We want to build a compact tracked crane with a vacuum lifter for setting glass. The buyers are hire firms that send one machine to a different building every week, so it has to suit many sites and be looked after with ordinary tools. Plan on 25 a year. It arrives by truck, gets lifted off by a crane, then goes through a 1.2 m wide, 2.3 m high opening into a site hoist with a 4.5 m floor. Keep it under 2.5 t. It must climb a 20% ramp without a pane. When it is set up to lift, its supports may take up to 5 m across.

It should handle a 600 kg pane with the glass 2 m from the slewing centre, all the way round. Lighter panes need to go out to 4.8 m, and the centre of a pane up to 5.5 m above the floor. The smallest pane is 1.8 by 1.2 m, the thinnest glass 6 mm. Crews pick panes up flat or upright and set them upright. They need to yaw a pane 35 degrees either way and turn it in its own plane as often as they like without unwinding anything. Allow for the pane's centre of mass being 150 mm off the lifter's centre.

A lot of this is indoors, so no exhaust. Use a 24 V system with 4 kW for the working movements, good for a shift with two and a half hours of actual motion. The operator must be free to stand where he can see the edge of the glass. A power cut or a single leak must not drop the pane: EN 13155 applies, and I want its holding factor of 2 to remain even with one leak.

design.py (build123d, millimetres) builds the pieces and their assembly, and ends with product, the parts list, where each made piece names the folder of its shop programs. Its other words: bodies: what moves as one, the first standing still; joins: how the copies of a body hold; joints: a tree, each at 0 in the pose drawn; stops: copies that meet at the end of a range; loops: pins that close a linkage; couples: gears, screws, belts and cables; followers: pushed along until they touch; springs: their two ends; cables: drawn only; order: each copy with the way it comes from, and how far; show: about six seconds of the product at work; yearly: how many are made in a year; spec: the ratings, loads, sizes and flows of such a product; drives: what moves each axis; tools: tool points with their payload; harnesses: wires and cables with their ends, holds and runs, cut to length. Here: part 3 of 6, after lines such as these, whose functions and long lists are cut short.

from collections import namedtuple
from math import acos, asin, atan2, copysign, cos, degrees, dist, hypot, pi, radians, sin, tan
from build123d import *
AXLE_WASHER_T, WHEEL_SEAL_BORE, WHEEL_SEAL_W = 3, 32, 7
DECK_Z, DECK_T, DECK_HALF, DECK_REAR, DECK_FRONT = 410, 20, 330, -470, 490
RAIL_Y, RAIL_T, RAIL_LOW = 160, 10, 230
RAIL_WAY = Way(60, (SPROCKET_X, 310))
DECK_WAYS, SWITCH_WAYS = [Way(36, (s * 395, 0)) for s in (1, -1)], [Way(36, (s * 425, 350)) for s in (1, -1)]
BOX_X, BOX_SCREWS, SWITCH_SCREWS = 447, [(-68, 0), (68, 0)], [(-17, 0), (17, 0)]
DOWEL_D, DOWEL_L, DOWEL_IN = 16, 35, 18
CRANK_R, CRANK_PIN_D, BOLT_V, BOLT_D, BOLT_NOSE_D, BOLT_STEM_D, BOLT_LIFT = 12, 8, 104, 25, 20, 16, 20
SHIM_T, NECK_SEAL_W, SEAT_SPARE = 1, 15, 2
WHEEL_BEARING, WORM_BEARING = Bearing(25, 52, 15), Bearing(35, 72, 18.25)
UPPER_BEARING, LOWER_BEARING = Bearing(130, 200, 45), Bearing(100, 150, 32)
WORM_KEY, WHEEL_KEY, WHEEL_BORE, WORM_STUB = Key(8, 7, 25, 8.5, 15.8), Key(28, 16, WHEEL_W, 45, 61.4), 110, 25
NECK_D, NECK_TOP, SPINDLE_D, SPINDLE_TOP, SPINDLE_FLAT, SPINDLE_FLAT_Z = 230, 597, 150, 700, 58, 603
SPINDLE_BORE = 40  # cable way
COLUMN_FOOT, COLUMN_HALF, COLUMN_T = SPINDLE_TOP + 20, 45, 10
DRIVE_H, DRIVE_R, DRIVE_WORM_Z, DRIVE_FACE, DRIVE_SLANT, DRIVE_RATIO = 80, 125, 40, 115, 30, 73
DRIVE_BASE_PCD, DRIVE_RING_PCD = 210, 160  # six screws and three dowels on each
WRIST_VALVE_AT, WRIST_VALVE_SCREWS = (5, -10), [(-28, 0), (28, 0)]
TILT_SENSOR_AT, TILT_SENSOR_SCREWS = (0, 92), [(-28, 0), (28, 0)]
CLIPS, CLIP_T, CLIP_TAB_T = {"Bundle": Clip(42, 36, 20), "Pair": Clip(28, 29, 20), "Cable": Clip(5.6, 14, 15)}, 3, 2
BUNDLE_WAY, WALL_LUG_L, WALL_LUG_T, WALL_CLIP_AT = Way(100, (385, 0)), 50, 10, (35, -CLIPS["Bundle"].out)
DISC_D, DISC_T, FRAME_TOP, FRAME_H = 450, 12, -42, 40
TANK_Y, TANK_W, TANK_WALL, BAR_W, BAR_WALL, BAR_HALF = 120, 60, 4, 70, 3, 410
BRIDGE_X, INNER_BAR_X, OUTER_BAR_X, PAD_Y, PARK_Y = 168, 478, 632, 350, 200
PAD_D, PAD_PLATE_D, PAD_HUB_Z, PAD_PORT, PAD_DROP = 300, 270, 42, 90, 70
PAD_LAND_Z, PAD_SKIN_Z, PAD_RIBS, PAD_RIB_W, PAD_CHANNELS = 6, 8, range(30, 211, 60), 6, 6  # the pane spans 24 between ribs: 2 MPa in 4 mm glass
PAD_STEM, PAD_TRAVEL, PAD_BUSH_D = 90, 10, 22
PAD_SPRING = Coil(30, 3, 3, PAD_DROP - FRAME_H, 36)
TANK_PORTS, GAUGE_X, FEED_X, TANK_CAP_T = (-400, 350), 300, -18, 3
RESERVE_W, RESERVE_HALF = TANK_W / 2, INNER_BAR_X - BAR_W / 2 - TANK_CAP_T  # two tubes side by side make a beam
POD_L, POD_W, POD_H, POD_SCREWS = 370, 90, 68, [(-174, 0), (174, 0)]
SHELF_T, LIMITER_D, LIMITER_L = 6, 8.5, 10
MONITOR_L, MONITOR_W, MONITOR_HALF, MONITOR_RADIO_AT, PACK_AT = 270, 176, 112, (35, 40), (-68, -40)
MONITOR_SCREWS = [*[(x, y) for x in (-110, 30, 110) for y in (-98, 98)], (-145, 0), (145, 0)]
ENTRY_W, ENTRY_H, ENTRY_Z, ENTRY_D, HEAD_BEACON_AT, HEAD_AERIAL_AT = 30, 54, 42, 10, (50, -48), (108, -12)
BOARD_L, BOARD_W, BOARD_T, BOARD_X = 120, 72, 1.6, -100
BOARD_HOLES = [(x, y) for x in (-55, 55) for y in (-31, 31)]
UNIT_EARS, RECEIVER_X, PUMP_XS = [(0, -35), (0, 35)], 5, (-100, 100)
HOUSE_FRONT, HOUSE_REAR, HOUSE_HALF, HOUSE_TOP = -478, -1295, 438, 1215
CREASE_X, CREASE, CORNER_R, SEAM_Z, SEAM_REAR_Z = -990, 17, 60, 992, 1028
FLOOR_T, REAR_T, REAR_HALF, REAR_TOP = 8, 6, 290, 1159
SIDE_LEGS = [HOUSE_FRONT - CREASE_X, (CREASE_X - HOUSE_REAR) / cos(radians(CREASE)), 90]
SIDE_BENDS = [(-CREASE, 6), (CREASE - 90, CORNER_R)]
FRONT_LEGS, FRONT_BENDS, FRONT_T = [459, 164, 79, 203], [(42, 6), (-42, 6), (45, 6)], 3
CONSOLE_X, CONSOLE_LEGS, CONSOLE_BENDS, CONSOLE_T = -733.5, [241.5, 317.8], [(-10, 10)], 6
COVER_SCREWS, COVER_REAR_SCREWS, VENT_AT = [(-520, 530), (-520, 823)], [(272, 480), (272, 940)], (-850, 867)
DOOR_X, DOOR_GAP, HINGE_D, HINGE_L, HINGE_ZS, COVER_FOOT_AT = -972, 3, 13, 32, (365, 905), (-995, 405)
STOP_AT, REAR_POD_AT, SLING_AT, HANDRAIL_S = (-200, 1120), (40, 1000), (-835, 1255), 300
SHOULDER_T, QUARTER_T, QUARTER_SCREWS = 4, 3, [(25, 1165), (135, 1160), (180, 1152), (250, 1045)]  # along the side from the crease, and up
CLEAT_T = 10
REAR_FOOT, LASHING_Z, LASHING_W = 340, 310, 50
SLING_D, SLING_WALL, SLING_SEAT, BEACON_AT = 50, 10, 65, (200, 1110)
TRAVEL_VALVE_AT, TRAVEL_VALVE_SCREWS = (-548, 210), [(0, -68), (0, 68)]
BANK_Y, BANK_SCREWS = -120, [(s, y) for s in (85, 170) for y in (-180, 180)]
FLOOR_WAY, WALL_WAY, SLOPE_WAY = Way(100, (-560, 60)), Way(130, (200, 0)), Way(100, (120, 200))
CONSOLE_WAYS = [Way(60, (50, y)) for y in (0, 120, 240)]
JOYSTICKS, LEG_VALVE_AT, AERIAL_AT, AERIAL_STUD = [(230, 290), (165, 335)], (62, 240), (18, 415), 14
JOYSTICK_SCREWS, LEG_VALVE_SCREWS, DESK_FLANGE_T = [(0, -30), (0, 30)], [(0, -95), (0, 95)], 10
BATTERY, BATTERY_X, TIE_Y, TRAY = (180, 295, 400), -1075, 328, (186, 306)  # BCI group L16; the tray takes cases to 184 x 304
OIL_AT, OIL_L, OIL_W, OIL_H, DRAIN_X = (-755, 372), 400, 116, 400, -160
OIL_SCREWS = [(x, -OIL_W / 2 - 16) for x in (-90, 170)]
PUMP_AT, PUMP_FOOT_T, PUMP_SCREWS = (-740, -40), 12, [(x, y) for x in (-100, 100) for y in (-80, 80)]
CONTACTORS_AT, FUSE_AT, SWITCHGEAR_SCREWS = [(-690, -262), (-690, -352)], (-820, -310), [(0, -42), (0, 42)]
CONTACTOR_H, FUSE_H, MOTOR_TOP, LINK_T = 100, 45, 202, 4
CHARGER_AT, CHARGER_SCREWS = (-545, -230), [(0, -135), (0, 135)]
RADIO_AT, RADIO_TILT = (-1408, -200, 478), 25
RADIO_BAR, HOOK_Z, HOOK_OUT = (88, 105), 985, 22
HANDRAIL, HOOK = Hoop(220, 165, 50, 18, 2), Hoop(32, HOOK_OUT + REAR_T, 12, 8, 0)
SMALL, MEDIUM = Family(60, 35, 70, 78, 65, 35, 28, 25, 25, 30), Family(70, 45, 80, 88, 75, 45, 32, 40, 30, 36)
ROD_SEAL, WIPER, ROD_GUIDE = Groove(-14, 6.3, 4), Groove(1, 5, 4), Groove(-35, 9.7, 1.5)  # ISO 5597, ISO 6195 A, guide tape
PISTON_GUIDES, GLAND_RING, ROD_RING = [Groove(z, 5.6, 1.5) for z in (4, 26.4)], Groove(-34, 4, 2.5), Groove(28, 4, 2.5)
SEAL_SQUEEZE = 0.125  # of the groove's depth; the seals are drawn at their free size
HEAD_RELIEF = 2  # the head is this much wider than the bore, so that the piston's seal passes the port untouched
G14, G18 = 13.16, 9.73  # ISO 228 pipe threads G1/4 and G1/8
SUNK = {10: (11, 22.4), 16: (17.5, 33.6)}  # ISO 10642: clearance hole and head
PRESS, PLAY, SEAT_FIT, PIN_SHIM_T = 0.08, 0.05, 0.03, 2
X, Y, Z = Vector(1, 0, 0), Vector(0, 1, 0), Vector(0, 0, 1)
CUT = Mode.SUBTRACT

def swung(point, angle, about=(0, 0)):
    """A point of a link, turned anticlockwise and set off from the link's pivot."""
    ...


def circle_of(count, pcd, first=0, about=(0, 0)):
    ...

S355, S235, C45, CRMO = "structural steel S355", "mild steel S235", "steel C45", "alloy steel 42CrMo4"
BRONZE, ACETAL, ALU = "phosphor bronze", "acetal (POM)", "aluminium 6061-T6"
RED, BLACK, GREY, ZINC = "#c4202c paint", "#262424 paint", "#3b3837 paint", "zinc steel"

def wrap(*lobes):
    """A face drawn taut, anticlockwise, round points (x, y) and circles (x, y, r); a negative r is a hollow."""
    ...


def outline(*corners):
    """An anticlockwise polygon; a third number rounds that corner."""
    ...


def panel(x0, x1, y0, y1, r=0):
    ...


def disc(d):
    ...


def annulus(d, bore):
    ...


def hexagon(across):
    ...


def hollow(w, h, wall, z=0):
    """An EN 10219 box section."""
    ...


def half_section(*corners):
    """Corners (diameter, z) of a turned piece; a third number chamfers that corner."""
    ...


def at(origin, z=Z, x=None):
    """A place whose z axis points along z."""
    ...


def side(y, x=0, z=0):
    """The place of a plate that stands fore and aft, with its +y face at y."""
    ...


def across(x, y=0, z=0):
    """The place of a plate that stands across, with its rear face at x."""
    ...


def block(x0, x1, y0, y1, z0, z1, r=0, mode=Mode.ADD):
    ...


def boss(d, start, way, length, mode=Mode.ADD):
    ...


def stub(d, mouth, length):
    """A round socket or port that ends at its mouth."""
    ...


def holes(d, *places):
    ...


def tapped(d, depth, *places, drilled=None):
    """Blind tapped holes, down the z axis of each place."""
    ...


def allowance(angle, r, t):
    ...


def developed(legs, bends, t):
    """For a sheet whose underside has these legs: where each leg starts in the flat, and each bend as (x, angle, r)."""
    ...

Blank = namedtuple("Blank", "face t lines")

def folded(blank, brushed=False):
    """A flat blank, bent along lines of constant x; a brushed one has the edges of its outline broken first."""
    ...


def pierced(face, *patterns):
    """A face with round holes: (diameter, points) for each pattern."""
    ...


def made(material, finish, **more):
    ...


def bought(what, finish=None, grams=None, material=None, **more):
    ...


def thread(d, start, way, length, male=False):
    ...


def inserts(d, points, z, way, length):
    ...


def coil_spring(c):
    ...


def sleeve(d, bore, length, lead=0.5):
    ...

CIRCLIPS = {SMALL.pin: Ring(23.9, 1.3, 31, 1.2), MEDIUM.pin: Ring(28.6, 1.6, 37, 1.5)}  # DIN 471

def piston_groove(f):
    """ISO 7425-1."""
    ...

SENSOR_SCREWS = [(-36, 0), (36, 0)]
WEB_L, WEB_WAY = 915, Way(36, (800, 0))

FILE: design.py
WRIST_SOCKET, WRIST_PORTS = Pos(0, 0, 58), [at((x, -64, z), -Y) for x in (-25, 0, 25) for z in (20, 40)]


@bought("three-section CAN solenoid valve block 24 V, its lines open to the tank at rest", ZINC, 2600, "steel")
def make_wrist_valve():
    with BuildPart() as p:
        block(-38, 38, -42, 42, 0, 48, 4)
        for mouth in WRIST_PORTS:
            stub(15, mouth, 22)
        for x in (-25, 0, 25):
            boss(21, (x, 42, 26), Y, 34)
        for y in (-22, 22):
            extrude(Pos(0, y, 48) * hexagon(22), 12)
        stub(8, WRIST_SOCKET, 12)
        holes(6.6, *WRIST_VALVE_SCREWS)
    return p.part


# ---------------------------------------------------------------- vacuum frame
@made(S355, RED)
def make_rotor_disc():
    with BuildPart() as p:
        extrude(disc(DISC_D), DISC_T)
        holes(13.5, *circle_of(6, DRIVE_RING_PCD, DRIVE_SLANT))
        holes(DOWEL_D, *circle_of(3, DRIVE_RING_PCD, DRIVE_SLANT - 30))
        holes(100, (0, 0))
        holes(36, (-BRIDGE_X, 0), (BRIDGE_X, 0))  # way in for the middle pads' stems
    return p.part


RIM_R, RIM_T, RIM_H = DISC_D / 2 - 5, 4, -FRAME_TOP - DISC_T


@made(S235, RED)
def make_disc_rim():
    with BuildPart() as p:
        extrude(annulus(2 * (RIM_R + RIM_T), 2 * RIM_R), RIM_H)
    return p.part


@made(S355, RED)
def make_reserve_beam():
    """Capped and seal-welded at both ends, it is the vacuum reserve of one circuit."""
    with BuildPart() as p:
        extrude(hollow(RESERVE_W, FRAME_H, BAR_WALL), RESERVE_HALF, both=True)
        for z in (*TANK_PORTS, GAUGE_X):
            boss(G18, (0, 0, z), Y, FRAME_H, CUT)
        boss(G18, (0, 0, FEED_X), -Y, FRAME_H, CUT)
    return p.part


@made(S355, RED)
def make_reserve_cap():
    with BuildPart() as p:
        extrude(panel(-RESERVE_W / 2, RESERVE_W / 2, -FRAME_H / 2, FRAME_H / 2, 2 * BAR_WALL), TANK_CAP_T)
    return p.part


@made(S355, RED)
def make_pad_bar():
    with BuildPart() as p:
        extrude(hollow(BAR_W, FRAME_H, BAR_WALL), BAR_HALF, both=True)
        holes(PAD_BUSH_D, *[at((0, 0, z), Y) for z in (-PAD_Y, -PARK_Y, 0, PARK_Y, PAD_Y)])
    return p.part


@made(S355, RED)
def make_pad_bridge():
    with BuildPart() as p:
        extrude(hollow(BAR_W, FRAME_H, BAR_WALL), TANK_Y - TANK_W / 2, both=True)
        holes(PAD_BUSH_D, at((0, 0, 0), Y))
    return p.part


@made(S355, RED)
def make_bar_link():
    with BuildPart() as p:
        extrude(hollow(TANK_W, FRAME_H, TANK_WALL), (OUTER_BAR_X - INNER_BAR_X - BAR_W) / 2, both=True)
        boss(5, (0, 0, 0), -Y, FRAME_H, CUT)  # vent
    return p.part


@made(S235, RED)
def make_bar_cap():
    with BuildPart() as p:
        extrude(panel(-BAR_W / 2, BAR_W / 2, -FRAME_H / 2, FRAME_H / 2, 6), 3)
    return p.part


def pad_dish():
    with BuildPart() as p:
        revolve(half_section((0, 12), (PAD_PLATE_D, 12, 1), (PAD_PLATE_D, 22, 1), (150, 22), (50, PAD_HUB_Z), (0, PAD_HUB_Z)))
    return p.part


@made(ALU, BLACK)
def make_pad_plate():
    with BuildPart() as p:
        add(pad_dish())
        tapped(12, 21, (0, 0, PAD_HUB_Z), drilled=24.5)
        holes(G18, (PAD_PORT, 0))
    return p.part


@made("rubber EPDM", "black rubber")
def make_pad_seal():
    """The lip, and a ribbed face on which the pane lies; channels lead the air across the ribs to the port."""
    d, land, skin = PAD_PLATE_D, PAD_LAND_Z, PAD_SKIN_Z
    ribs = [(rib + out, z) for rib in PAD_RIBS for out, z in ((-PAD_RIB_W - 2, skin), (-PAD_RIB_W, land), (PAD_RIB_W, land), (PAD_RIB_W + 2, skin))]
    channel = outline((-3, land - 1), (3, land - 1), (1.5, skin), (-1.5, skin))
    with BuildPart() as p:
        revolve(half_section((PAD_D - 10, 0), (PAD_D, 0), (PAD_D, 2), (d + 14, 12), (d + 12, 26), (d - 5, 26), (d - 5, 22), (d, 22, 1), (d, 12, 1),
                             (0, 12), (0, skin), *ribs, (d - 20, skin), (d - 18, land), (d + 2, land), (d + 4, skin)))
        for k in range(PAD_CHANNELS):
            extrude(Rot(0, 0, 360 * k / PAD_CHANNELS) * across(8) * channel, d / 2 - 7, mode=CUT)
        holes(14, (PAD_PORT, 0))
    return p.part


@made("stainless steel 304", "stainless steel")
def make_pad_spring():
    return coil_spring(PAD_SPRING)


@made(BRONZE, "bronze")
def make_pad_bush():  # long enough for the stem to slide when the pane meets the pad's rim
    d, top, low = PAD_BUSH_D - 2 * PLAY, PAD_STEM - PAD_DROP, PAD_TRAVEL - PAD_DROP
    with BuildPart() as p:
        revolve(half_section((16.1, low, 0.5), (d, low, 0.5), (d, 0), (28, 0), (28, 3), (d, 6), (d, top), (16.1, top, 0.5)))
    return p.part


@bought("shoulder screw ISO 7379 16 x 90, M12", "stainless steel", 190, "stainless steel", threads=[thread(12, (0, 0, -PAD_STEM), -Z, 18, True)])
def make_pad_stem():
    with BuildPart() as p:
        revolve(half_section((0, -PAD_STEM - 18), (12, -PAD_STEM - 18, 0.6), (12, -PAD_STEM), (16, -PAD_STEM), (16, 0), (24, 0), (24, 11, 1), (0, 11)))
        extrude(Pos(0, 0, 5) * hexagon(8), 6, mode=CUT)
    return p.part


ELBOW_MOUTH = at((20, 0, 13), X)


@bought("push-in swivel elbow G1/8 for 8 mm hose", "brass", 22, "brass", threads=[thread(G18, (0, 0, 0), -Z, 6, True)])
def make_vacuum_elbow():
    with BuildPart() as p:
        extrude(hexagon(14), 5)
        boss(G18, (0, 0, 0), -Z, 6)
        block(-7, 7, -7, 7, 5, 21, 3)
        stub(13, ELBOW_MOUTH, 20)
        boss(5, (0, 0, -6), Z, 22, CUT)
        boss(4, (0, 0, 13), X, 20, CUT)
    return p.part


@bought("vacuum gauge 40, rear entry G1/8", "stainless steel", 70, "stainless steel", threads=[thread(G18, (0, 0, 0), -Z, 6, True)])
def make_vacuum_gauge():
    with BuildPart() as p:
        revolve(half_section((0, -6), (G18, -6), (G18, 8), (42, 8, 2), (42, 30, 1), (36, 30), (36, 28), (0, 28)))
        extrude(hexagon(14), 8)
    return p.part


def unit_holes(place, unit_xs, board):
    holes(4, *[place * Pos(x, y) for x in unit_xs for _, y in UNIT_EARS])
    if board:
        holes(3, *[place * Pos(BOARD_X + x, y) for x, y in BOARD_HOLES])


def pod_holes(place, unit_xs, board):
    """Tapped holes for a cover and what stands under it."""
    holes(6, *[place * Pos(s) for s in POD_SCREWS])
    unit_holes(place, unit_xs, board)


@made(S235, BLACK)
def make_monitor_shelf():
    with BuildPart() as p:
        extrude(panel(-MONITOR_L / 2 - 20, MONITOR_L / 2 + 20, 3 - MONITOR_HALF, MONITOR_HALF, 10), SHELF_T)
        holes(6, *MONITOR_SCREWS)
        unit_holes(Pos(MONITOR_RADIO_AT), (RECEIVER_X,), True)
        unit_holes(Pos(PACK_AT), (0,), False)
        holes(22.5, PACK_AT, HEAD_BEACON_AT)  # switch and beacon face away from the pane
        holes(12.5, HEAD_AERIAL_AT)
    return p.part


@made(S235, BLACK)
def make_pump_shelf():
    with BuildPart() as p:
        extrude(outline((-POD_L / 2, -POD_W / 2, 10), (POD_L / 2, -POD_W / 2, 10), (POD_L / 2, POD_W / 2 + 6), (-POD_L / 2, POD_W / 2 + 6)), SHELF_T)
        pod_holes(Location(), PUMP_XS, False)
    return p.part

@made("PA12", "black plastic")
def make_pod_cover():
    a, b = POD_L / 2, POD_W / 2
    with BuildPart() as p:
        block(-a, a, -b, b, 0, POD_H, 10)
        fillet(p.edges().group_by(Axis.Z)[-1], 4)
        block(2.5 - a, a - 2.5, 2.5 - b, b - 2.5, 0, POD_H - 2.5, 7.5, CUT)
        for x, y in POD_SCREWS:
            boss(19, (x, y, 0), Z, POD_H - 2)
            boss(13, (x, y, LIMITER_L - 0.3), Z, POD_H, CUT)
        holes(LIMITER_D, *POD_SCREWS)
        block(-32, 32, b - 5, b + 1, 0, POD_H - 6, mode=CUT)  # way out for cables and hoses
    return p.part


def monitor_plan(out):
    """The outline of the monitor's cover, set out or in."""
    a, b = MONITOR_L / 2 + out, MONITOR_W / 2 + out
    return panel(-a, a, -b, b, 10 + out)


def entry_gap():
    block(-ENTRY_W / 2, ENTRY_W / 2, 0, MONITOR_W / 2 + 8, 0, ENTRY_H, mode=CUT)


@made("PA12", "black plastic")
def make_monitor_cover():
    with BuildPart() as p:
        extrude(monitor_plan(0), POD_H)
        fillet(p.edges().group_by(Axis.Z)[-1], 4)
        extrude(monitor_plan(5), LIMITER_L - 0.3)
        for x, y in MONITOR_SCREWS:
            boss(19, (x, y, 0), Z, LIMITER_L - 0.3)
        extrude(monitor_plan(-2.5), POD_H - 2.5, mode=CUT)
        extrude(monitor_plan(3.6) - monitor_plan(-1.1), 1.7, mode=CUT)
        holes(LIMITER_D, *MONITOR_SCREWS)
        entry_gap()
    return p.part


@bought("EPDM sealing strip 3.5 x 2", "black rubber", 9, "rubber EPDM")
def make_monitor_gasket():
    with BuildPart() as p:
        extrude(monitor_plan(3) - monitor_plan(-0.5), 2)
        entry_gap()
    return p.part


@bought("split rubber cable entry grommet for a bundle of 10", "black rubber", 28, "rubber EPDM")
def make_cable_entry():
    b = MONITOR_W / 2
    with BuildPart() as p:
        block(-ENTRY_W / 2 - 0.2, ENTRY_W / 2 + 0.2, b - 4.5, b + 8, 0, ENTRY_H + 0.3)
        holes(ENTRY_D, side(0, 0, ENTRY_Z))
    return p.part


@bought("split compression limiter for M6, 10 long", ZINC, 2, "steel")
def make_cover_sleeve():
    return sleeve(LIMITER_D + PRESS, 6.6, LIMITER_L, 0.1)


RECEIVER_SOCKET, RECEIVER_AERIAL = Pos(-14, -4, 24), at((34, -10, 11), X)
PUMP_SOCKET, PUMP_PORTS = across(28, 0, 14), [across(33, 0, z) for z in (36, 52)]


def eared_case(length, height):
    block(-length / 2, length / 2, -29, 29, 0, height, 5)
    block(-8, 8, -40, 40, 0, 5, 3)
    holes(4.5, *UNIT_EARS)


@bought("twin-head diaphragm vacuum pump 24 V 30 W, IP65; each head with filter, water trap, check valve, vacuum switch and a normally shut release valve on its own wire",
        "aluminium", 1200, "aluminium")
def make_vacuum_pump():
    with BuildPart() as p:
        eared_case(50, 60)
        boss(46, (-25, 0, 28), -X, 36)
        extrude(PUMP_SOCKET * panel(-10, 10, -5, 5), -4)
        for mouth in PUMP_PORTS:
            stub(13, mouth, 10)
    return p.part


@bought("NiMH battery pack 24 V 2.5 Ah with fuse, and a sealed neck for its charging socket and its on-off switch, whose second pole closes at off", "black plastic", 750, "ABS")
def make_head_battery():
    with BuildPart() as p:
        eared_case(112, 46)
        boss(22.4, (0, 0, 0), -Z, SHELF_T + 10)
    return p.part


@bought("two-way radio remote receiver 24 V 2 W, CAN, with two monitored safety relays 6 A, PL d", "#e8641e plastic", 120, "ABS")
def make_radio_receiver():
    with BuildPart() as p:
        eared_case(56, 22)
        extrude(RECEIVER_SOCKET * panel(-9.5, 9.5, -5, 5), -3)
        stub(6.3, RECEIVER_AERIAL, 8)
    return p.part


@made("FR4", "green")
def make_control_board():
    with BuildPart() as p:
        extrude(panel(-BOARD_L / 2, BOARD_L / 2, -BOARD_W / 2, BOARD_W / 2), BOARD_T)
        holes(3.2, *BOARD_HOLES)
    return p.part


@bought("hexagon spacer M3 x 8, male and female", "brass", 2, "brass", threads=[thread(3, (0, 0, 0), -Z, 4.5, True), thread(3, (0, 0, 8), -Z, 6)])
def make_board_spacer():
    with BuildPart() as p:
        extrude(hexagon(5.5), 8)
        boss(3, (0, 0, 0), -Z, 4.5)
        boss(3, (0, 0, 2), Z, 6, CUT)
    return p.part


# ---------------------------------------------------------------- power housing
def house_half(x):
    """Half the inner width of the housing behind the crease."""
    return HOUSE_HALF - (CREASE_X - x) * tan(radians(CREASE))


def mirrored(*corners):
    """A whole outline from its half at -y."""
    return [*corners, *[(x, -y, *r) for x, y, *r in reversed(corners)]]


TIE_RODS = [(BATTERY_X, -TIE_Y), (BATTERY_X, TIE_Y)]


@made(S355, BLACK, threads=inserts(8, TIE_RODS, 0, Z, FLOOR_T))
def make_house_floor():
    rear = HOUSE_REAR + REAR_T
    with BuildPart() as p:
        extrude(outline(*mirrored((rear, -REAR_HALF), (rear + 40, 1 - house_half(rear + 40)), (CREASE_X, 1 - HOUSE_HALF),
                                  (HOUSE_FRONT, 1 - HOUSE_HALF), (DECK_REAR, -DECK_HALF))), FLOOR_T)
        for centre, screws in ((OIL_AT, OIL_SCREWS), (PUMP_AT, PUMP_SCREWS), (TRAVEL_VALVE_AT, TRAVEL_VALVE_SCREWS)):
            holes(8, *[swung(s, 0, centre) for s in screws])
        for centre, screws in ((FUSE_AT, SWITCHGEAR_SCREWS), (CHARGER_AT, CHARGER_SCREWS)):
            holes(6, *[swung(s, 0, centre) for s in screws])
        holes(6, *[swung(s, 90, centre) for centre in CONTACTORS_AT for s in SWITCHGEAR_SCREWS])
        holes(8, *TIE_RODS)
        holes(10.5, *mirrored(COVER_FOOT_AT))
        holes(50, swung((DRAIN_X, 0), 0, OIL_AT))
        holes(*FLOOR_WAY)
    return p.part


def front_wall_blank():
    starts, lines = developed(FRONT_LEGS, FRONT_BENDS, FRONT_T)
    slope = starts[-1]
    face = pierced(panel(0, slope + FRONT_LEGS[-1], -HOUSE_HALF, HOUSE_HALF), (9, [(slope + s, BANK_Y + y) for s, y in BANK_SCREWS]),
                   (SLOPE_WAY.d, [swung(SLOPE_WAY.at, 0, (slope, 0))]), *[(way.d, [way.at]) for way in (WALL_WAY, BUNDLE_WAY)])
    return Blank(face, FRONT_T, lines)


@made(S235, GREY)
def make_front_wall():
    return folded(front_wall_blank(), brushed=True)


@made(S235, GREY)
def make_wall_lug():  # it carries the clip at the fixed end of the slew's hose loop
    with BuildPart() as p:
        extrude(outline((0, -130), (WALL_LUG_L, -60, 10), (WALL_LUG_L, -10, 8), (20, -10, 8), (0, -56)), WALL_LUG_T)
        holes(6, WALL_CLIP_AT)
    return p.part


def console_blank():
    (_, desk), lines = developed(CONSOLE_LEGS, CONSOLE_BENDS, CONSOLE_T)
    end = desk + CONSOLE_LEGS[1]
    edge = outline(*mirrored((0, -HOUSE_HALF), (desk - 30, -HOUSE_HALF), (desk - 25, 9 - HOUSE_HALF), (desk + 25, 9 - HOUSE_HALF),
                             (end - 40, 1 - house_half(HOUSE_REAR + 45)), (end, -REAR_HALF)))
    sticks, (s, y) = [(desk + s, y) for s, y in JOYSTICKS], LEG_VALVE_AT
    face = pierced(edge, (42, sticks), (6, [swung(screw, 0, stick) for stick in sticks for screw in JOYSTICK_SCREWS]),
                   (6, [swung(screw, 0, (desk + s, y)) for screw in LEG_VALVE_SCREWS]), (12.5, [swung(AERIAL_AT, 0, (desk, 0))]),
                   *[(way.d, [way.at]) for way in CONSOLE_WAYS])
    return Blank(face - Pos(desk + s, y) * panel(-24, 24, -82, 82, 5), CONSOLE_T, lines)


@made(S235, GREY)
def make_console():
    return folded(console_blank(), brushed=True)


def side_layout(t):
    """Bend lines of a housing side, the flat's length, and where the rear corner begins."""
    starts, lines = developed(SIDE_LEGS, SIDE_BENDS, t)
    return lines, starts[-1] + SIDE_LEGS[-1], lines[1][0] - allowance(90 - CREASE, CORNER_R, t) / 2 - 2


def handed(face, hand):
    return face if hand > 0 else mirror(face, Plane.XZ)


def cover_blank(hand):
    """x runs rearward from the front wall; hand is 1 on the left and -1 on the right."""
    lines, end, corner = side_layout(2)
    crease, edge_y = lines[0][0], house_half(HOUSE_REAR) - SIDE_LEGS[-1]
    seam = HOUSE_FRONT - DOOR_X + DOOR_GAP / 2
    edge = outline((seam, 270), (crease + 10, 270), (corner, 350), (end, 350, 6), (end, SEAM_REAR_Z), (corner, SEAM_REAR_Z),
                   (crease + 10, SEAM_Z), (seam, SEAM_Z))
    return Blank(handed(pierced(edge, (7.5, [(end + edge_y - y, z) for y, z in COVER_REAR_SCREWS])), hand), 2, lines)


@made(S235, GREY)
def make_door():
    seam = DOOR_X + DOOR_GAP / 2
    with BuildPart() as p:
        extrude(outline((seam, 270), (HOUSE_FRONT, 458, 6), (HOUSE_FRONT, 869, 6), (HOUSE_FRONT - 110, SEAM_Z), (seam, SEAM_Z)), 2)
        holes(10, *COVER_SCREWS)
        holes(66, VENT_AT)
    return p.part


@bought("loose pin 7 x 54 of a weld-on hinge", ZINC, 18, "steel")
def make_hinge_pin():
    with BuildPart() as p:
        revolve(half_section((0, -22), (6.9, -22, 1), (6.9, HINGE_L), (8.6, HINGE_L), (8.6, HINGE_L + 4, 1), (0, HINGE_L + 4)))
    return p.part


@bought("knuckle 13 x 32 of a weld-on hinge", ZINC, 30, "steel")
def make_hinge_socket():
    """A drop section, welded by its tip."""
    with BuildPart() as p:
        boss(HINGE_D, (0, 0, 0), Y, HINGE_L)
        block(0, HINGE_D / 2, 0, HINGE_L, -HINGE_D / 2, 0)
        holes(7, side(0))
    return p.part


@made(S235, GREY)
def make_cover_foot():
    rear, front = CREASE_X - 30, DOOR_X - 3
    with BuildPart() as p:
        extrude(outline((rear, 388, 8), (front, 388, 8), (front, HOUSE_HALF), (CREASE_X, HOUSE_HALF, 8), (rear, house_half(rear))), 4, both=True)
        holes(8, COVER_FOOT_AT)
    return p.part


@made(S235, GREY)
def make_cover_right():
    return folded(cover_blank(-1), brushed=True)


@made(S235, GREY)
def make_cover_left():
    return folded(cover_blank(1), brushed=True)


def shoulder_plate_blank():
    low, front = SEAM_Z + 4, HOUSE_FRONT - 108
    edge = outline((DOOR_X, low), (front, low), (front, 1071), (front - 150, HOUSE_TOP + 6), (-798, 1296, 40), (-896, 1275, 30),
                   (-930, HOUSE_TOP + 2, 10), (DOOR_X, HOUSE_TOP + 2))
    return Blank(edge, SHOULDER_T, [])


@made(S235, GREY)
def make_shoulder_plate():
    return folded(shoulder_plate_blank(), brushed=True)


def shoulder_blank(hand):
    """The rear quarter; it comes off for work under the console."""
    lines, end, corner = side_layout(QUARTER_T)
    crease, seam, low, rear = lines[0][0], HOUSE_FRONT - DOOR_X, SEAM_Z + 4, SEAM_REAR_Z + 4
    edge = outline((seam, low), (crease + 10, low), (corner, rear), (end, rear), (end, REAR_TOP + 8), (corner, REAR_TOP + 8), (crease + 10, HOUSE_TOP + 2),
                   (seam, HOUSE_TOP + 2))
    slant = developed(SIDE_LEGS, SIDE_BENDS, QUARTER_T)[0][1]
    return Blank(handed(pierced(edge, (6.6, [(slant + s, z) for s, z in QUARTER_SCREWS])), hand), QUARTER_T, lines)


@made(S235, GREY)
def make_shoulder_right():
    return folded(shoulder_blank(-1), brushed=True)


@made(S235, GREY)
def make_shoulder_left():
    return folded(shoulder_blank(1), brushed=True)


@made(S235, GREY)
def make_console_cleat():  # under the console's edge; the rear quarter is screwed to it
    def under_desk(along):
        behind = CONSOLE_X - CONSOLE_LEGS[0] - CREASE_X + along * cos(radians(CREASE))
        return along, HOUSE_TOP - CONSOLE_T + behind * tan(radians(CONSOLE_BENDS[0][0]))

    (first, _), _, (_, low), (last, foot) = QUARTER_SCREWS
    with BuildPart() as p:
        extrude(outline(under_desk(first - 10), (first - 10, low, 5), (last - 15, low - 20, 20), (last - 15, foot - 12, 5), (last + 15, foot - 12, 5),
                        under_desk(last + 15)), CLEAT_T)
        holes(6, *QUARTER_SCREWS)
    return p.part


HOOK_HOLES = [(RADIO_AT[1] + s * HOOK.half, HOOK_Z) for s in (-1, 1)]


@made(S235, GREY)
def make_rear_wall():
    with BuildPart() as p:
        tip, ear = LASHING_Z - LASHING_W / 2, REAR_HALF - LASHING_W
        half = [(ear, REAR_FOOT, 8), (ear, tip, 20), (REAR_HALF, tip, 20), (REAR_HALF, REAR_TOP, 5)]
        extrude(outline(*half, *[(-y, z, r) for y, z, r in reversed(half)]), REAR_T)
        holes(20, *[(s * (ear + LASHING_W / 2), LASHING_Z) for s in (-1, 1)])  # lashing eyes
        holes(6, *[(s * y, z) for y, z in COVER_REAR_SCREWS for s in (-1, 1)])
        holes(HOOK.d + 0.2, *HOOK_HOLES)
        holes(22.5, STOP_AT, BEACON_AT)  # IEC 60947-5-1 mounting holes
        pod_holes(Pos(REAR_POD_AT) * Rot(0, 0, 180), (RECEIVER_X,), True)
        with BuildSketch():  # battery vents
            with Locations((0, 700)), GridLocations(200, 30, 2, 6):
                SlotOverall(150, 10)
        extrude(amount=REAR_T, mode=CUT)
    return p.part


@made(S235, GREY)
def make_cover_post():
    with BuildPart() as p:
        extrude(panel(HOUSE_FRONT - 62, HOUSE_FRONT - FRONT_T, 490, 860), 8)
        holes(8, *COVER_SCREWS)
    return p.part


@made(S355, GREY)
def make_sling_bar():
    with BuildPart() as p:
        extrude(annulus(SLING_D, SLING_D - 2 * SLING_WALL), HOUSE_HALF, both=True)
        boss(4, (0, 0, 300), -Y, SLING_D, CUT)
    return p.part


@made(S355, GREY)
def make_sling_collar():  # keeps each rear sling beside its ear
    return washer(SLING_D + 0.3, SLING_D + 26, 10)


def hoop(h):
    with BuildPart() as p:
        with BuildLine():
            FilletPolyline((0, -h.half, 0), (0, -h.half, h.high), (0, h.half, h.high), (0, h.half, 0), radius=h.r)
        sweep(Pos(0, -h.half) * (annulus(h.d, h.d - 2 * h.wall) if h.wall else disc(h.d)))
    return p.part


@made(S235, BLACK)
def make_handrail():
    return hoop(HANDRAIL)


@made(S235, GREY)
def make_radio_hook():
    return hoop(HOOK)


def ball_lever(foot, lean, length, knob):
    way = Vector(sin(radians(lean)), 0, cos(radians(lean)))
    boss(9, foot, way, length)
    with Locations(Vector(foot) + way * length):
        Sphere(knob / 2)


LEG_SPOOLS = (-60, -20, 20, 60)
SELECTOR_PORTS, JOYSTICK_CABLES = ([at((x, y, -80), -Z) for x, y in circle_of(count, 28)] for count in (3, 2))
SELECTOR_SOCKET = at((0, 0, -78), -Z)
TRAVEL_SPOOLS = (-20, 20)
TRAVEL_PORTS, TRAVEL_CABLES = [[Pos(x, y, 80) for x in (-22, 22)] for y in TRAVEL_SPOOLS], [at((-70, y, 35), -X) for y in TRAVEL_SPOOLS]
TRAVEL_INLET, TRAVEL_RETURN = (Pos(0, y, 80) for y in (-45, 45))
LEG_PORTS = [[at((x, y, -90), -Z) for x in (-11, 11)] for y in LEG_SPOOLS]
LEG_INLET, LEG_RETURN, LEG_OUTLET = (at((0, y, -90), -Z) for y in (-40, 0, 40))


def lever_valve(lean, length, ports):
    with BuildPart() as p:
        revolve(half_section((0, -70), (40, -70), (40, 0), (76, 0), (76, DESK_FLANGE_T, 2), (46, DESK_FLANGE_T), (48, 45), (40, 62), (20, 74), (0, 74)))
        ball_lever((0, 0, 55), lean, length, 32)
        holes(6.6, *JOYSTICK_SCREWS)
        for mouth in ports:
            stub(11, mouth, 10)
    return p.part


@bought("selector valve, crane or carrier, with position switch, gaiter and knob", "black plastic", 900, "steel")
def make_selector_valve():
    with BuildPart() as p:
        add(lever_valve(-10, 62, SELECTOR_PORTS))
        stub(8, SELECTOR_SOCKET, 8)
    return p.part


@bought("joystick for two push-pull cables, with gaiter and knob", "black plastic", 1100, "steel")
def make_travel_joystick():
    return lever_valve(-22, 85, JOYSTICK_CABLES)


@bought("two-spool cable-worked motor valve with relief 170 bar and port reliefs, 20 l/min", BLACK, 3800, "cast iron")
def make_travel_valve():
    with BuildPart() as p:
        block(-45, 45, -56, 56, 0, 70, 5)
        block(-14, 14, -80, 80, 0, 8, 5)
        for mouth in sum(TRAVEL_PORTS, [TRAVEL_INLET, TRAVEL_RETURN]):
            stub(19, mouth, 10)
        for mouth in TRAVEL_CABLES:
            stub(22, mouth, 25)
        holes(9, *TRAVEL_VALVE_SCREWS)
    return p.part


@bought("four-spool hand lever valve for outriggers with relief 170 bar, tank port and carry-over, 20 l/min", "black plastic", 5200, "cast iron")
def make_leg_valve():
    with BuildPart() as p:
        block(-23, 23, -80, 80, -80, 0, 5)
        block(-30, 30, -105, 105, 0, DESK_FLANGE_T, 6)
        for mouth in sum(LEG_PORTS, [LEG_INLET, LEG_OUTLET]):
            stub(12, mouth, 10)
        for y, lean in zip(LEG_SPOOLS, (-20, 2, -32, -44)):
            boss(26, (0, y, DESK_FLANGE_T), Z, 30)
            ball_lever((0, y, 30), lean, 125, 28)
        holes(6.6, *LEG_VALVE_SCREWS)
    return p.part


@bought("whip aerial 433 MHz, M12 stud", "black plastic", 90, "steel", threads=[thread(12, (0, 0, 0), -Z, AERIAL_STUD, True)])
def make_aerial():
    with BuildPart() as p:
        revolve(half_section((0, -AERIAL_STUD), (12, -AERIAL_STUD), (12, 0), (26, 0), (22, 30), (16, 42), (0, 42)))
        whip = revolve(half_section((0, 0), (11, 0), (7, 205, 2), (0, 205)), mode=Mode.PRIVATE)
        add(Pos(0, 0, 38) * Rot(0, CONSOLE_BENDS[0][0], 0) * whip)
    return p.part


@bought("low dome aerial 433 MHz, sealed, M12 stud", "black plastic", 45, "ABS", threads=[thread(12, (0, 0, 0), -Z, AERIAL_STUD, True)])
def make_head_aerial():
    with BuildPart() as p:
        revolve(half_section((0, -AERIAL_STUD), (12, -AERIAL_STUD), (12, 0), (36, 0), (30, 36, 4), (0, 36)))
    return p.part


@bought("ISO4035 M12")
def make_aerial_nut():
    return nut(12, 18, 6)


STOP_BUTTON, STOP_THREAD = "emergency stop button 22 mm, 2 NC, 24 V 10 A", {"d": 22, "pitch": 1}


@bought(STOP_BUTTON, "#c02028 plastic", 60, "PA6", threads=[{**thread(20, (0, 0, 0), -Z, 16, True), **STOP_THREAD}])
def make_stop_button():
    with BuildPart() as p:
        revolve(half_section((0, -40), (21, -40), (21, -16), (22, -16), (22, 0), (32, 0), (30, 22), (24, 22), (24, 46), (40, 50), (40, 62, 4), (0, 62)))
    return p.part


BEACON_TERMINALS = at((0, 0, -32), -Z)


@bought("flashing beacon and 100 dB sounder 24 V for a 22 mm hole, IP65, with its own standby cell and a disarm input", "#c02028 plastic", 70, "PC",
        threads=[{**thread(20, (0, 0, 0), -Z, 16, True), **STOP_THREAD}])
def make_alarm_beacon():
    with BuildPart() as p:
        revolve(half_section((0, -32), (21, -32), (21, -16), (22, -16), (22, 0), (48, 0), (48, 14), (42, 36, 6), (0, 36)))
    return p.part


@bought("ring nut M22x1 for push buttons", "black plastic", 4, "PA6", threads=[{**thread(20, (0, 0, 0), Z, 7), **STOP_THREAD}])
def make_stop_nut():
    return nut(22, 30, 7)


VALVE_BANK = "seven-section proportional valve bank with relief 170 bar and dump valve"
BANK_SOCKETS = [at((s, -175, 155), -Y) for s in (120, 80, 45)]
SPOOLS, SOLENOID_SCREWS = [48 * k for k in range(-3, 4)], [(110, -180), (110, 180)]


@bought(VALVE_BANK, ZINC, 24000, "cast iron", threads=inserts(8, BANK_SCREWS, 0, Z, 16) + inserts(6, SOLENOID_SCREWS, 122, -Z, 12))
def make_valve_bank():
    with BuildPart() as p:
        block(60, 195, -180, 180, 0, 105)
        for y in (-180, 180):
            block(20, 200, y - 14, y + 14, 0, 122, 8)
        for y in SPOOLS:
            block(55, 200, y - 21, y + 21, 4, 120, 4)
            block(165, 255, y - 19, y + 19, 120, 185, 6)
            for n in (35, 85):
                extrude(at((200, y, n), X) * hexagon(22), 26)
        for s, y in BANK_SCREWS:
            boss(8, (s, y, 0), Z, 16, CUT)
        for s, y in SOLENOID_SCREWS:
            boss(6, (s, y, 122), -Z, 12, CUT)
    return p.part


@bought("row of seven CAN proportional solenoids 24 V, with dump solenoid", "#3a2424 plastic", 5000, "PA6")
def make_valve_solenoids():
    with BuildPart() as p:
        block(60, 160, -192, 192, 122, 128, 4)
        holes(6.6, *SOLENOID_SCREWS)
        for y in SPOOLS:
            block(25, 150, y - 20, y + 20, 124, 178, 8)
        for d, mouth in zip((12, 8, 8), BANK_SOCKETS):
            stub(d, mouth, 12)
    return p.part


RADIO = "radio remote transmitter with guard rail and neck strap"


@bought(RADIO, "#f03c1e plastic", 1500, "ABS")
def make_radio_case():
    with BuildPart() as p:
        extrude(outline((-75, -60, 14), (70, -60, 14), (100, -10, 14), (100, 50, 10), (-60, 55, 14), (-105, 15, 14)), 110, both=True)
        chamfer(p.faces().filter_by(Axis.Z).edges(), 6)
    return p.part


@bought(RADIO, "black plastic", 300, "PA6")
def make_radio_guard():
    with BuildPart() as p:
        for z in (-100, 90):
            extrude(Pos(0, 0, z) * outline((-100, 15), (96, 45), (96, 112, 12), (-45, 122, 12), (-135, 62, 8)), 10)
            extrude(Pos(0, 0, z) * outline((-86, 14), (84, 30), (84, 100, 5), (-42, 110, 5), (-118, 59, 3)), 10, mode=CUT)
        boss(10, (*RADIO_BAR, -95), Z, 190)
        block(-50, 92, 45, 60, -95, 95)
        for x, z in ((-25, -55), (25, -55), (-25, 55), (25, 55)):
            boss(20, (x, 55, z), Y, 45)
        add(make_radio_case(), mode=CUT)
    return p.part


@bought("neck strap with snap hook, 20 wide", "black fabric", 30, "fabric")
def make_radio_strap():
    ends = (HOUSE_REAR - HOOK_OUT, HOOK_Z), swung(RADIO_BAR, RADIO_TILT, RADIO_AT[::2])
    with BuildPart() as p:
        extrude(wrap((*ends[0], HOOK.d / 2 + 2.5), (*ends[1], 7.5)), 10, both=True)
        extrude(wrap((*ends[0], HOOK.d / 2), (*ends[1], 5)), 10, both=True, mode=CUT)
    return p.part


@made(S235, BLACK)
def make_battery_tray():  # welded round its outside only, and open beside the oil tank
    a, b = TRAY
    with BuildPart() as p:
        extrude(panel(-a - 12, a + 12, -b - 12, b + 12, 17), 10)
        block(-a, a, -b, b, 0, 10, 5, CUT)
        block(OIL_AT[0] - OIL_L / 2 - 15 - BATTERY_X, a + 12, b - 10, b + 12, 0, 10, mode=CUT)
    return p.part


@made(ACETAL, "black plastic")
def make_battery_packing():  # its window is cut to the cases as delivered
    (a, b), (c, d) = (size - 0.4 for size in TRAY), (size + 0.3 for size in BATTERY[:2])
    with BuildPart() as p:
        extrude(panel(-a, a, -b, b, 6), 10)
        block(-c, c, -d, d, 0, 10, 5, CUT)
    return p.part


BATTERY_POSTS = [(-40, -110), (-40, 110)]


@bought("lithium iron phosphate traction battery 6.4 V 420 Ah in an L16 case, ballasted to 52 kg, with built-in protection 250 A for four in series",
        "#303030 plastic", 52000, "PP")
def make_battery():
    a, b, h = BATTERY
    with BuildPart() as p:
        block(-a / 2, a / 2, -b / 2, b / 2, 0, h, 8)
        for x, y in BATTERY_POSTS:
            boss(22, (x, y, h), Z, 14)
            boss(8, (x, y, h), Z, 32)
    return p.part


@made(S235, BLACK)
def make_battery_clamp():
    with BuildPart() as p:
        extrude(panel(-30, 30, -TIE_Y - 18, TIE_Y + 18, 10), 8)
        holes(9, (0, -TIE_Y), (0, TIE_Y))
    return p.part


MOTOR_STUDS = [(-30, -130), (30, -130)]


@bought("motor pump 24 V 4 kW with gear pump, 12 l/min at 170 bar, and a main relief of 190 bar in its cover", BLACK, 31000, "steel")
def make_motor_pump():
    with BuildPart() as p:
        block(-115, 115, -100, 100, 0, PUMP_FOOT_T, 8)
        block(-50, 50, -90, 90, 10, 40)
        boss(165, (0, -170, 105), Y, 310)
        boss(120, (0, 140, 105), Y, 40)
        block(-42, 42, 180, 265, 55, 155, 10)
        for x, y in MOTOR_STUDS:
            boss(22, (x, y, MOTOR_TOP), -Z, 32)
            boss(8, (x, y, MOTOR_TOP), Z, 18)
        for x in (-22, 22):
            boss(24, (x, 225, 155), Z, 18)
        holes(9, *PUMP_SCREWS)
    return p.part


SWITCHGEAR_STUDS, SWITCHGEAR_TABS = [(-24, 0), (24, 0)], at((0, -31, 30), -Y)
CHARGE_TERMINAL = at((26, 32, 30), Y)


def switchgear(height):
    with BuildPart() as p:
        block(-40, 40, -28, 28, 0, height, 5)
        block(-12, 12, -52, 52, 0, 10, 4)
        extrude(SWITCHGEAR_TABS * panel(-22, 22, -5, 5), -4)
        for x, y in SWITCHGEAR_STUDS:
            boss(20, (x, y, height), Z, 10)
            boss(8, (x, y, height), Z, 28)
        holes(6.6, *SWITCHGEAR_SCREWS)
    return p.part


@bought("DC contactor 24 V 250 A, coil 12 W, with mirror contact", "black plastic", 700, "PA6",
        threads=[thread(8, (x, y, CONTACTOR_H + 10), Z, 18, True) for x, y in SWITCHGEAR_STUDS])
def make_contactor():
    return switchgear(CONTACTOR_H)


LINK_STUDS, LEAD_STUDS = ([swung(stud, turn, centre) for stud, centre in zip(SWITCHGEAR_STUDS, CONTACTORS_AT)] for turn in (90, -90))


@made("copper", "copper")
def make_contactor_link():
    with BuildPart() as p:
        extrude(wrap(*[(x, y, 10) for x, y in LINK_STUDS]), LINK_T)
        holes(9, *LINK_STUDS)
    return p.part


@bought("ISO4032 M8")
def make_stud_nut():
    return nut(8, 13, 6.8)


@bought("fuse box with isolator, whose auxiliary contact closes at off: 160 A traction fuse, 50 A charger fuse, 7.5 A control fuse", "black plastic", 350, "PA6")
def make_main_fuse():
    with BuildPart() as p:
        add(switchgear(FUSE_H))
        extrude(CHARGE_TERMINAL * panel(-7, 7, -7, 7), -4)
        boss(30, (40, 0, 24), X, 8)
        block(48, 62, -4, 4, 10, 38, 2)
    return p.part


@bought("sealed class II charger 24 V 40 A for eight lithium iron phosphate cells, with fused inlet", "aluminium", 5500, "aluminium")
def make_charger():
    with BuildPart() as p:
        block(-42, 42, -120, 120, 0, 180, 6)
        block(-20, 20, -147, 147, 0, 10, 5)
        with Locations((0, 0, 180)), GridLocations(14, 0, 5, 1):
            Box(6, 240, 30, mode=CUT)
        holes(6.6, *CHARGER_SCREWS)
    return p.part


def tank_wall_blank():
    starts, lines = developed([OIL_L - 3, OIL_W - 3], [(90, 4)], 3)
    return Blank(panel(-3, starts[1] + OIL_W - 3, 0, OIL_H), 3, lines)


@made(S235, BLACK)
def make_tank_wall():
    return folded(tank_wall_blank())


@made(S235, BLACK)
def make_tank_base():
    with BuildPart() as p:
        extrude(panel(-OIL_L / 2 - 6, OIL_L / 2 + 6, -OIL_W / 2 - 6, OIL_W / 2 + 6, 6), 8)
        for x, y in OIL_SCREWS:
            block(x - 18, x + 18, y - 14, 0, 0, 8, 8)
        holes(9, *OIL_SCREWS)
        holes(G14, (DRAIN_X, 0))
    return p.part


FILTER_X, FILTER_SCREWS = 60, [(-48, 0), (48, 0)]


@made(S235, BLACK)
def make_tank_lid():
    with BuildPart() as p:
        extrude(panel(-OIL_L / 2 - 6, OIL_L / 2 + 6, -OIL_W / 2 - 6, OIL_W / 2 + 6, 6), 8)
        holes(66, (FILTER_X, 0))
        holes(8, *[(FILTER_X + x, y) for x, y in FILTER_SCREWS])
    return p.part


@bought("tank-top suction and return filter with filler breather", "aluminium", 1300, "aluminium")
def make_oil_filter():
    with BuildPart() as p:
        revolve(half_section((0, 40 - OIL_H), (24, 40 - OIL_H), (24, -170), (65, -170), (65, 0), (72, 0), (72, 62, 5), (40, 62), (40, 80, 3), (0, 80)))
        extrude(wrap((-48, 0, 12), (0, 0, 42), (48, 0, 12), (0, 0, 42)), 10)
        for x in (-16, 16):
            boss(24, (x, 0, 36), -Y, 50)
        holes(9, *FILTER_SCREWS)
    return p.part


@bought("oil drain cock G1/4 with extension", BLACK, 300, "steel", threads=[thread(G14, (0, 0, 0), -Z, 8, True)])
def make_drain_cock():
    with BuildPart() as p:
        revolve(half_section((0, -8), (G14, -8), (G14, 0), (22, 0), (22, 135), (38, 145), (38, 160), (16, 170), (12, 185), (0, 185)))
    return p.part


SENSOR_SOCKETS = [at((0, s * 38, 12), Y * s) for s in (1, -1)]


def sensor(height, bore=0):
    with BuildPart() as p:
        extrude(disc(58), height)
        block(-43, 43, -9, 9, 0, 5, 4)
        for mouth in SENSOR_SOCKETS:
            stub(8, mouth, 12)
        holes(4.5, *SENSOR_SCREWS)
        if bore:
            holes(bore, (0, 0))
    return p.part


ANGLE_SENSOR = "contactless hollow angle sensor 24 V, CAN"


@bought(ANGLE_SENSOR, "black plastic", 100, "PA6")
def make_slew_sensor():
    return sensor(20, 35)


@bought(ANGLE_SENSOR, "aluminium", 65, "aluminium")
def make_slew_sensor_hub():
    with BuildPart() as p:
        revolve(half_section((26, 0, 1), (SPINDLE_BORE - PLAY, 0, 0.5), (SPINDLE_BORE - PLAY, 12), (34, 12), (34, 56), (26, 56, 1)))
    return p.part


@bought("boom inclinometer and optical length sensor 24 V, CAN", "black plastic", 150, "PA6")
def make_boom_sensor():
    return sensor(22)


TILT_SOCKETS, SWITCH_SOCKET = [Pos(s * 10, 0, 28) for s in (-1, 1)], at((0, 20, 9), Y)
BOX_SOCKETS = [Pos(x, y, 34) for x in (45, 15, -15, -45) for y in (11, -11)]


@bought("inclinometer 360 degrees 24 V, CAN", "black plastic", 70, "PA6")
def make_tilt_sensor():
    with BuildPart() as p:
        block(-22, 22, -15, 15, 0, 20, 3)
        block(-34, 34, -8, 8, 0, 5, 3)
        for mouth in TILT_SOCKETS:
            stub(8, mouth, 9)
        holes(4.5, *TILT_SENSOR_SCREWS)
    return p.part


@bought("inductive proximity sensor with flange, 4 mm range, 24 V PNP, M8 socket", "black plastic", 25, "PA6")
def make_leg_sensor():
    with BuildPart() as p:
        block(-11, 11, -10, 12, 0, 16, 2)
        block(-23, 23, -7, 7, 0, 6, 3)
        boss(8, (0, 0, 0), -Z, 3)
        stub(8, SWITCH_SOCKET, 9)
        holes(4.5, *SWITCH_SCREWS)
    return p.part


@bought("sealed CAN input module 24 V with six M8 inputs and a two-axis level sensor", "black plastic", 260, "PA6")
def make_input_box():
    with BuildPart() as p:
        block(-61, 61, -22, 22, 0, 26, 4)
        block(-75, 75, -8, 8, 0, 5, 3)
        for mouth in BOX_SOCKETS:
            stub(8, mouth, 9)
        holes(4.5, *BOX_SCREWS)
    return p.part


# ---------------------------------------------------------------- standard parts
def bearing_ring(b, outer):
    split_d = b.bore + (0.32 if b == WHEEL_BEARING else 0.55) * (b.outside - b.bore)
    with BuildPart() as p:
        extrude(annulus(b.outside, split_d + 0.1) if outer else annulus(split_d, b.bore), b.width)
    return p.part


def o_ring(bore):
    with BuildPart() as p:
        Torus(bore / 2 + 1.5, 1.5)
    return p.part


def parallel_key(k):
    with BuildPart() as p:
        block(-k.length / 2, k.length / 2, -k.width / 2, k.width / 2, 0, k.height)
    return p.part


def washer(bore, d, t):
    with BuildPart() as p:
        extrude(annulus(d, bore), t)
    return p.part


def grommet(way, t):
    bore, lip = way.d - 10, way.d + 6
    with BuildPart() as p:
        revolve(half_section((bore, -3, 1.5), (lip, -3, 2), (lip, 0), (way.d, 0), (way.d, t), (lip, t), (lip, t + 3, 2), (bore, t + 3, 1.5)))
    return p.part


def nut(d, flats, height):
    with BuildPart() as p:
        extrude(hexagon(flats), height)
        holes(d, (0, 0))
    return p.part


def cap_screw(d, length):
    head, socket = {3: (5.5, 2.5), 4: (7, 3), 6: (10, 5), 8: (13, 6), 10: (16, 8), 12: (18, 10), 16: (24, 14)}[d]
    with BuildPart() as p:
        revolve(half_section((0, -length), (d, -length, 0.4), (d, 0), (head, 0), (head, d, d / 11), (0, d)))
        extrude(Pos(0, 0, 0.45 * d) * hexagon(socket), d, mode=CUT)
    return p.part


def hex_bolt(d, length):
    flats, height = {6: (10, 4), 10: (16, 6.4), 12: (18, 7.5), 16: (24, 10), 20: (30, 12.5)}[d]
    with BuildPart() as p:
        revolve(half_section((0, -length), (d, -length, 0.6), (d, 0), (0, 0)))
        extrude(hexagon(flats), height)
    return p.part


def button_screw(d, length):
    with BuildPart() as p:
        revolve(half_section((0, -length), (d, -length, 0.6), (d, 0), (1.75 * d, 0), (1.75 * d, 0.1 * d), (1.4 * d, 0.35 * d), (0.8 * d, 0.55 * d), (0, 0.55 * d)))
        extrude(Pos(0, 0, 0.2 * d) * hexagon(d / 2 + 1), d, mode=CUT)
    return p.part


def sunk_screw(d, length, socket):
    head = SUNK[d][1]
    with BuildPart() as p:
        revolve(half_section((0, -length), (d, -length, 1), (d, (d - head) / 2), (head, 0), (0, 0)))
        extrude(hexagon(socket), -0.44 * d, mode=CUT)
    return p.part


def dowel(d, length):
    with BuildPart() as p:
        revolve(half_section((0, 0), (d, 0, d / 10), (d, length, d / 10), (0, length)))
    return p.part


def circlip(size):
    ring = CIRCLIPS[size]
    with BuildPart() as p:
        extrude(annulus(ring.outside, ring.groove), ring.t)
        block(0, size, -1.5, 1.5, 0, 2, mode=CUT)
    return p.part


def groove_ring(d, way, g, squeeze=0):
    """A seal or guide ring in its groove, against a rod (way 1) or a bore (way -1) of diameter d."""
    with BuildPart() as p:
        extrude(Pos(0, 0, g.z + 0.1) * annulus(*sorted((d - 2 * way * squeeze * g.depth, d + 2 * way * g.depth), reverse=True)), g.width - 0.2)
    return p.part


def u_cup(rod):
    (z, width, depth), outside, lip = ROD_SEAL, rod + 2 * ROD_SEAL.depth, rod - 2 * SEAL_SQUEEZE * ROD_SEAL.depth
    with BuildPart() as p:
        revolve(half_section((lip, z + 0.5), (rod + 2, z + 0.5), (rod + depth, z + 3), (outside - 2, z + 0.5), (outside, z + 0.5), (outside, z + width), (rod, z + width),
                             (lip, z + 4)))
    return p.part


def wiper(rod):
    (z, width, depth) = WIPER
    with BuildPart() as p:
        revolve(half_section((rod + 1, z), (rod + 2 * depth, z), (rod + 2 * depth, z + width), (rod + depth, z + width), (rod + 2, z + 8), (rod, z + 8)))
    return p.part


@bought("ISO10642 M10x30", "blackened steel")
def make_axle_screw():
    return sunk_screw(10, 30, 6)


@bought("countersunk socket screw M16 x 35, class 10.9", "blackened steel", 70, "steel", threads=[thread(16, (0, 0, -9), -Z, 26, True)])
def make_lid_screw():
    return sunk_screw(16, 35, 10)


@bought("countersunk socket screw M16 x 45, class 10.9", ZINC, 85, "steel", threads=[thread(16, (0, 0, -9), -Z, 36, True)])
def make_arm_screw():
    return sunk_screw(16, 45, 10)


@bought("ISO2338 16x35")
def make_dowel():
    return dowel(DOWEL_D, DOWEL_L)


@bought("ISO2338 8x24")
def make_crank_pin():
    return dowel(CRANK_PIN_D, 24)


@bought("ISO2338 4x30")
def make_hub_pin():
    return dowel(4, 30)

@bought("ISO4035 M20")
def make_jack_lock_nut():
    return nut(20, 30, 10)


@bought("retaining ring DIN 471 25 x 1.2", "blackened steel", 2, "spring steel", flexible=True)
def make_circlip():
    return circlip(SMALL.pin)


@bought("retaining ring DIN 471 30 x 1.5", "blackened steel", 3, "spring steel", flexible=True)
def make_medium_circlip():
    return circlip(MEDIUM.pin)


@bought("shim washers DIN 988 25 x 35, picked to suit, 2 nominal", ZINC, 7, "steel")
def make_pin_shim():
    return washer(SMALL.pin + 0.1, 35, PIN_SHIM_T)


@bought("shim washers DIN 988 30 x 42, picked to suit, 2 nominal", ZINC, 11, "steel")
def make_medium_shim():
    return washer(MEDIUM.pin + 0.1, 42, PIN_SHIM_T)


@bought("rotary shaft seal DIN 3760 AS 32 x 52 x 7", "black rubber", 15, "rubber NBR")
def make_wheel_seal():
    return sleeve(WHEEL_BEARING.outside, WHEEL_SEAL_BORE, WHEEL_SEAL_W)


@bought("rotary shaft seal DIN 3760 150 x 200 x 15", "black rubber", 220, "rubber NBR")
def make_neck_seal():
    return sleeve(UPPER_BEARING.outside, SPINDLE_D, NECK_SEAL_W, 1)


@bought("parallel key DIN 6885 B 28 x 16 x 50", "steel", 140, "steel")
def make_wheel_key():
    return parallel_key(WHEEL_KEY)


@bought("parallel key DIN 6885 B 8 x 7 x 25", "steel", 11, "steel")
def make_worm_key():
    return parallel_key(WORM_KEY)


@bought("ROD M8x460")
def make_battery_rod():
    with BuildPart() as p:
        extrude(disc(8), -460)
    return p.part


@bought("ISO4032 M8")
def make_battery_nut():
    return nut(8, 13, 6.8)


@bought("large washer ISO 7093, 6.4 x 18", ZINC, 3, "steel")
def make_pad_washer():
    return washer(6.4, 18, 1.6)


def p_clip(c):
    """Its screw stands at the origin, and what it holds runs along x."""
    loop, half = across(0, c.out, c.d / 2 + CLIP_T), c.width / 2
    with BuildPart() as p:
        extrude(wrap((half, c.out), (-half, c.out), (0, 0, half)), CLIP_TAB_T)
        extrude(loop * annulus(c.d + 2 * CLIP_T - 0.4, c.d), half, both=True)
        holes(6.4, (0, 0))
    return p.part


@bought("rubber-lined P-clip DIN 3016, 42 x 20", "black rubber", 40, "steel")
def make_bundle_clip():
    return p_clip(CLIPS["Bundle"])


@bought("rubber-lined P-clip DIN 3016, 28 x 20", "black rubber", 30, "steel")
def make_pair_clip():
    return p_clip(CLIPS["Pair"])


@bought("rubber-lined P-clip DIN 3016, 6 x 15", "black rubber", 8, "steel")
def make_cable_clip():
    return p_clip(CLIPS["Cable"])


@bought("ISO7380 M6x12", ZINC)
def make_clip_screw():
    return button_screw(6, 12)


@bought("open grommet for a hole of 60 in plate of 10", "black rubber", 20, "rubber NBR")
def make_rail_grommet():
    return grommet(RAIL_WAY, RAIL_T)


@bought("open grommet for a hole of 100 in plate of 8", "black rubber", 30, "rubber NBR")
def make_floor_grommet():
    return grommet(FLOOR_WAY, FLOOR_T)


@bought("open grommet for a hole of 130 in plate of 3", "black rubber", 28, "rubber NBR")
def make_wall_grommet():
    return grommet(WALL_WAY, FRONT_T)


@bought("open grommet for a hole of 100 in plate of 3", "black rubber", 22, "rubber NBR")
def make_slope_grommet():
    return grommet(SLOPE_WAY, FRONT_T)


@bought("open grommet for a hole of 60 in plate of 6", "black rubber", 16, "rubber NBR")
def make_console_grommet():
    return grommet(CONSOLE_WAYS[0], CONSOLE_T)


@bought("open grommet for a hole of 36 in plate of 10", "black rubber", 11, "rubber NBR")
def make_column_grommet():
    return grommet(WEB_WAY, COLUMN_T)


@bought("open grommet for a hole of 36 in plate of 20", "black rubber", 16, "rubber NBR")
def make_deck_grommet():
    return grommet(DECK_WAYS[0], DECK_T)


@bought("BEARING 6205")
def make_wheel_bearing_inner():
    return bearing_ring(WHEEL_BEARING, False)


@bought("BEARING 6205")
def make_wheel_bearing_outer():
    return bearing_ring(WHEEL_BEARING, True)


@bought("taper roller bearing 30207", "steel", 170, "steel")
def make_worm_bearing_inner():
    return bearing_ring(WORM_BEARING, False)


@bought("taper roller bearing 30207", "steel", 150, "steel")
def make_worm_bearing_outer():
    return bearing_ring(WORM_BEARING, True)


@bought("taper roller bearing 32026", "steel", 2700, "steel")
def make_upper_bearing_inner():
    return bearing_ring(UPPER_BEARING, False)


@bought("taper roller bearing 32026", "steel", 2300, "steel")
def make_upper_bearing_outer():
    return bearing_ring(UPPER_BEARING, True)


@bought("taper roller bearing 32020", "steel", 1000, "steel")
def make_lower_bearing_inner():
    return bearing_ring(LOWER_BEARING, False)


@bought("taper roller bearing 32020", "steel", 900, "steel")
def make_lower_bearing_outer():
    return bearing_ring(LOWER_BEARING, True)


@bought("piston seal ISO 7425-1 60 x 49 x 4.2, PU ring on an NBR energiser, 400 bar", "blue plastic", 4, "TPU")
def make_small_bore_seal():
    return groove_ring(SMALL.bore, -1, piston_groove(SMALL), SEAL_SQUEEZE)


@bought("rod seal ISO 5597 35 x 43 x 6.3, PU U-cup, 400 bar", "blue plastic", 3, "TPU")
def make_small_rod_seal():
    return u_cup(SMALL.rod)


@bought("wiper seal ISO 6195 A 35 x 43 x 5", "black rubber", 3, "rubber NBR")
def make_small_wiper():
    return wiper(SMALL.rod)


@bought("PTFE-bronze guide tape 5.6 x 1.5, cut for a bore of 60", "brown plastic", 5, "PTFE", flexible=True)
def make_small_piston_guide():
    return groove_ring(SMALL.bore, -1, PISTON_GUIDES[0])


@bought("PTFE-bronze guide tape 9.7 x 1.5, cut for a rod of 35", "brown plastic", 5, "PTFE", flexible=True)
def make_small_rod_guide():
    return groove_ring(SMALL.rod, 1, ROD_GUIDE)


@bought("ORING 57x3", material="rubber NBR")
def make_small_gland_ring():
    return o_ring(SMALL.bore + HEAD_RELIEF - 2 * GLAND_RING.depth)


@bought("ORING 35x3", material="rubber NBR")
def make_small_rod_ring():
    return o_ring(SMALL.rod)


@bought("piston seal ISO 7425-1 70 x 59 x 4.2, PU ring on an NBR energiser, 400 bar", "blue plastic", 5, "TPU")
def make_medium_bore_seal():
    return groove_ring(MEDIUM.bore, -1, piston_groove(MEDIUM), SEAL_SQUEEZE)


@bought("rod seal ISO 5597 45 x 53 x 6.3, PU U-cup, 400 bar", "blue plastic", 4, "TPU")
def make_medium_rod_seal():
    return u_cup(MEDIUM.rod)


@bought("wiper seal ISO 6195 A 45 x 53 x 5", "black rubber", 4, "rubber NBR")
def make_medium_wiper():
    return wiper(MEDIUM.rod)


@bought("PTFE-bronze guide tape 5.6 x 1.5, cut for a bore of 70", "brown plastic", 5, "PTFE", flexible=True)
def make_medium_piston_guide():
    return groove_ring(MEDIUM.bore, -1, PISTON_GUIDES[0])


@bought("PTFE-bronze guide tape 9.7 x 1.5, cut for a rod of 45", "brown plastic", 7, "PTFE", flexible=True)
def make_medium_rod_guide():
    return groove_ring(MEDIUM.rod, 1, ROD_GUIDE)
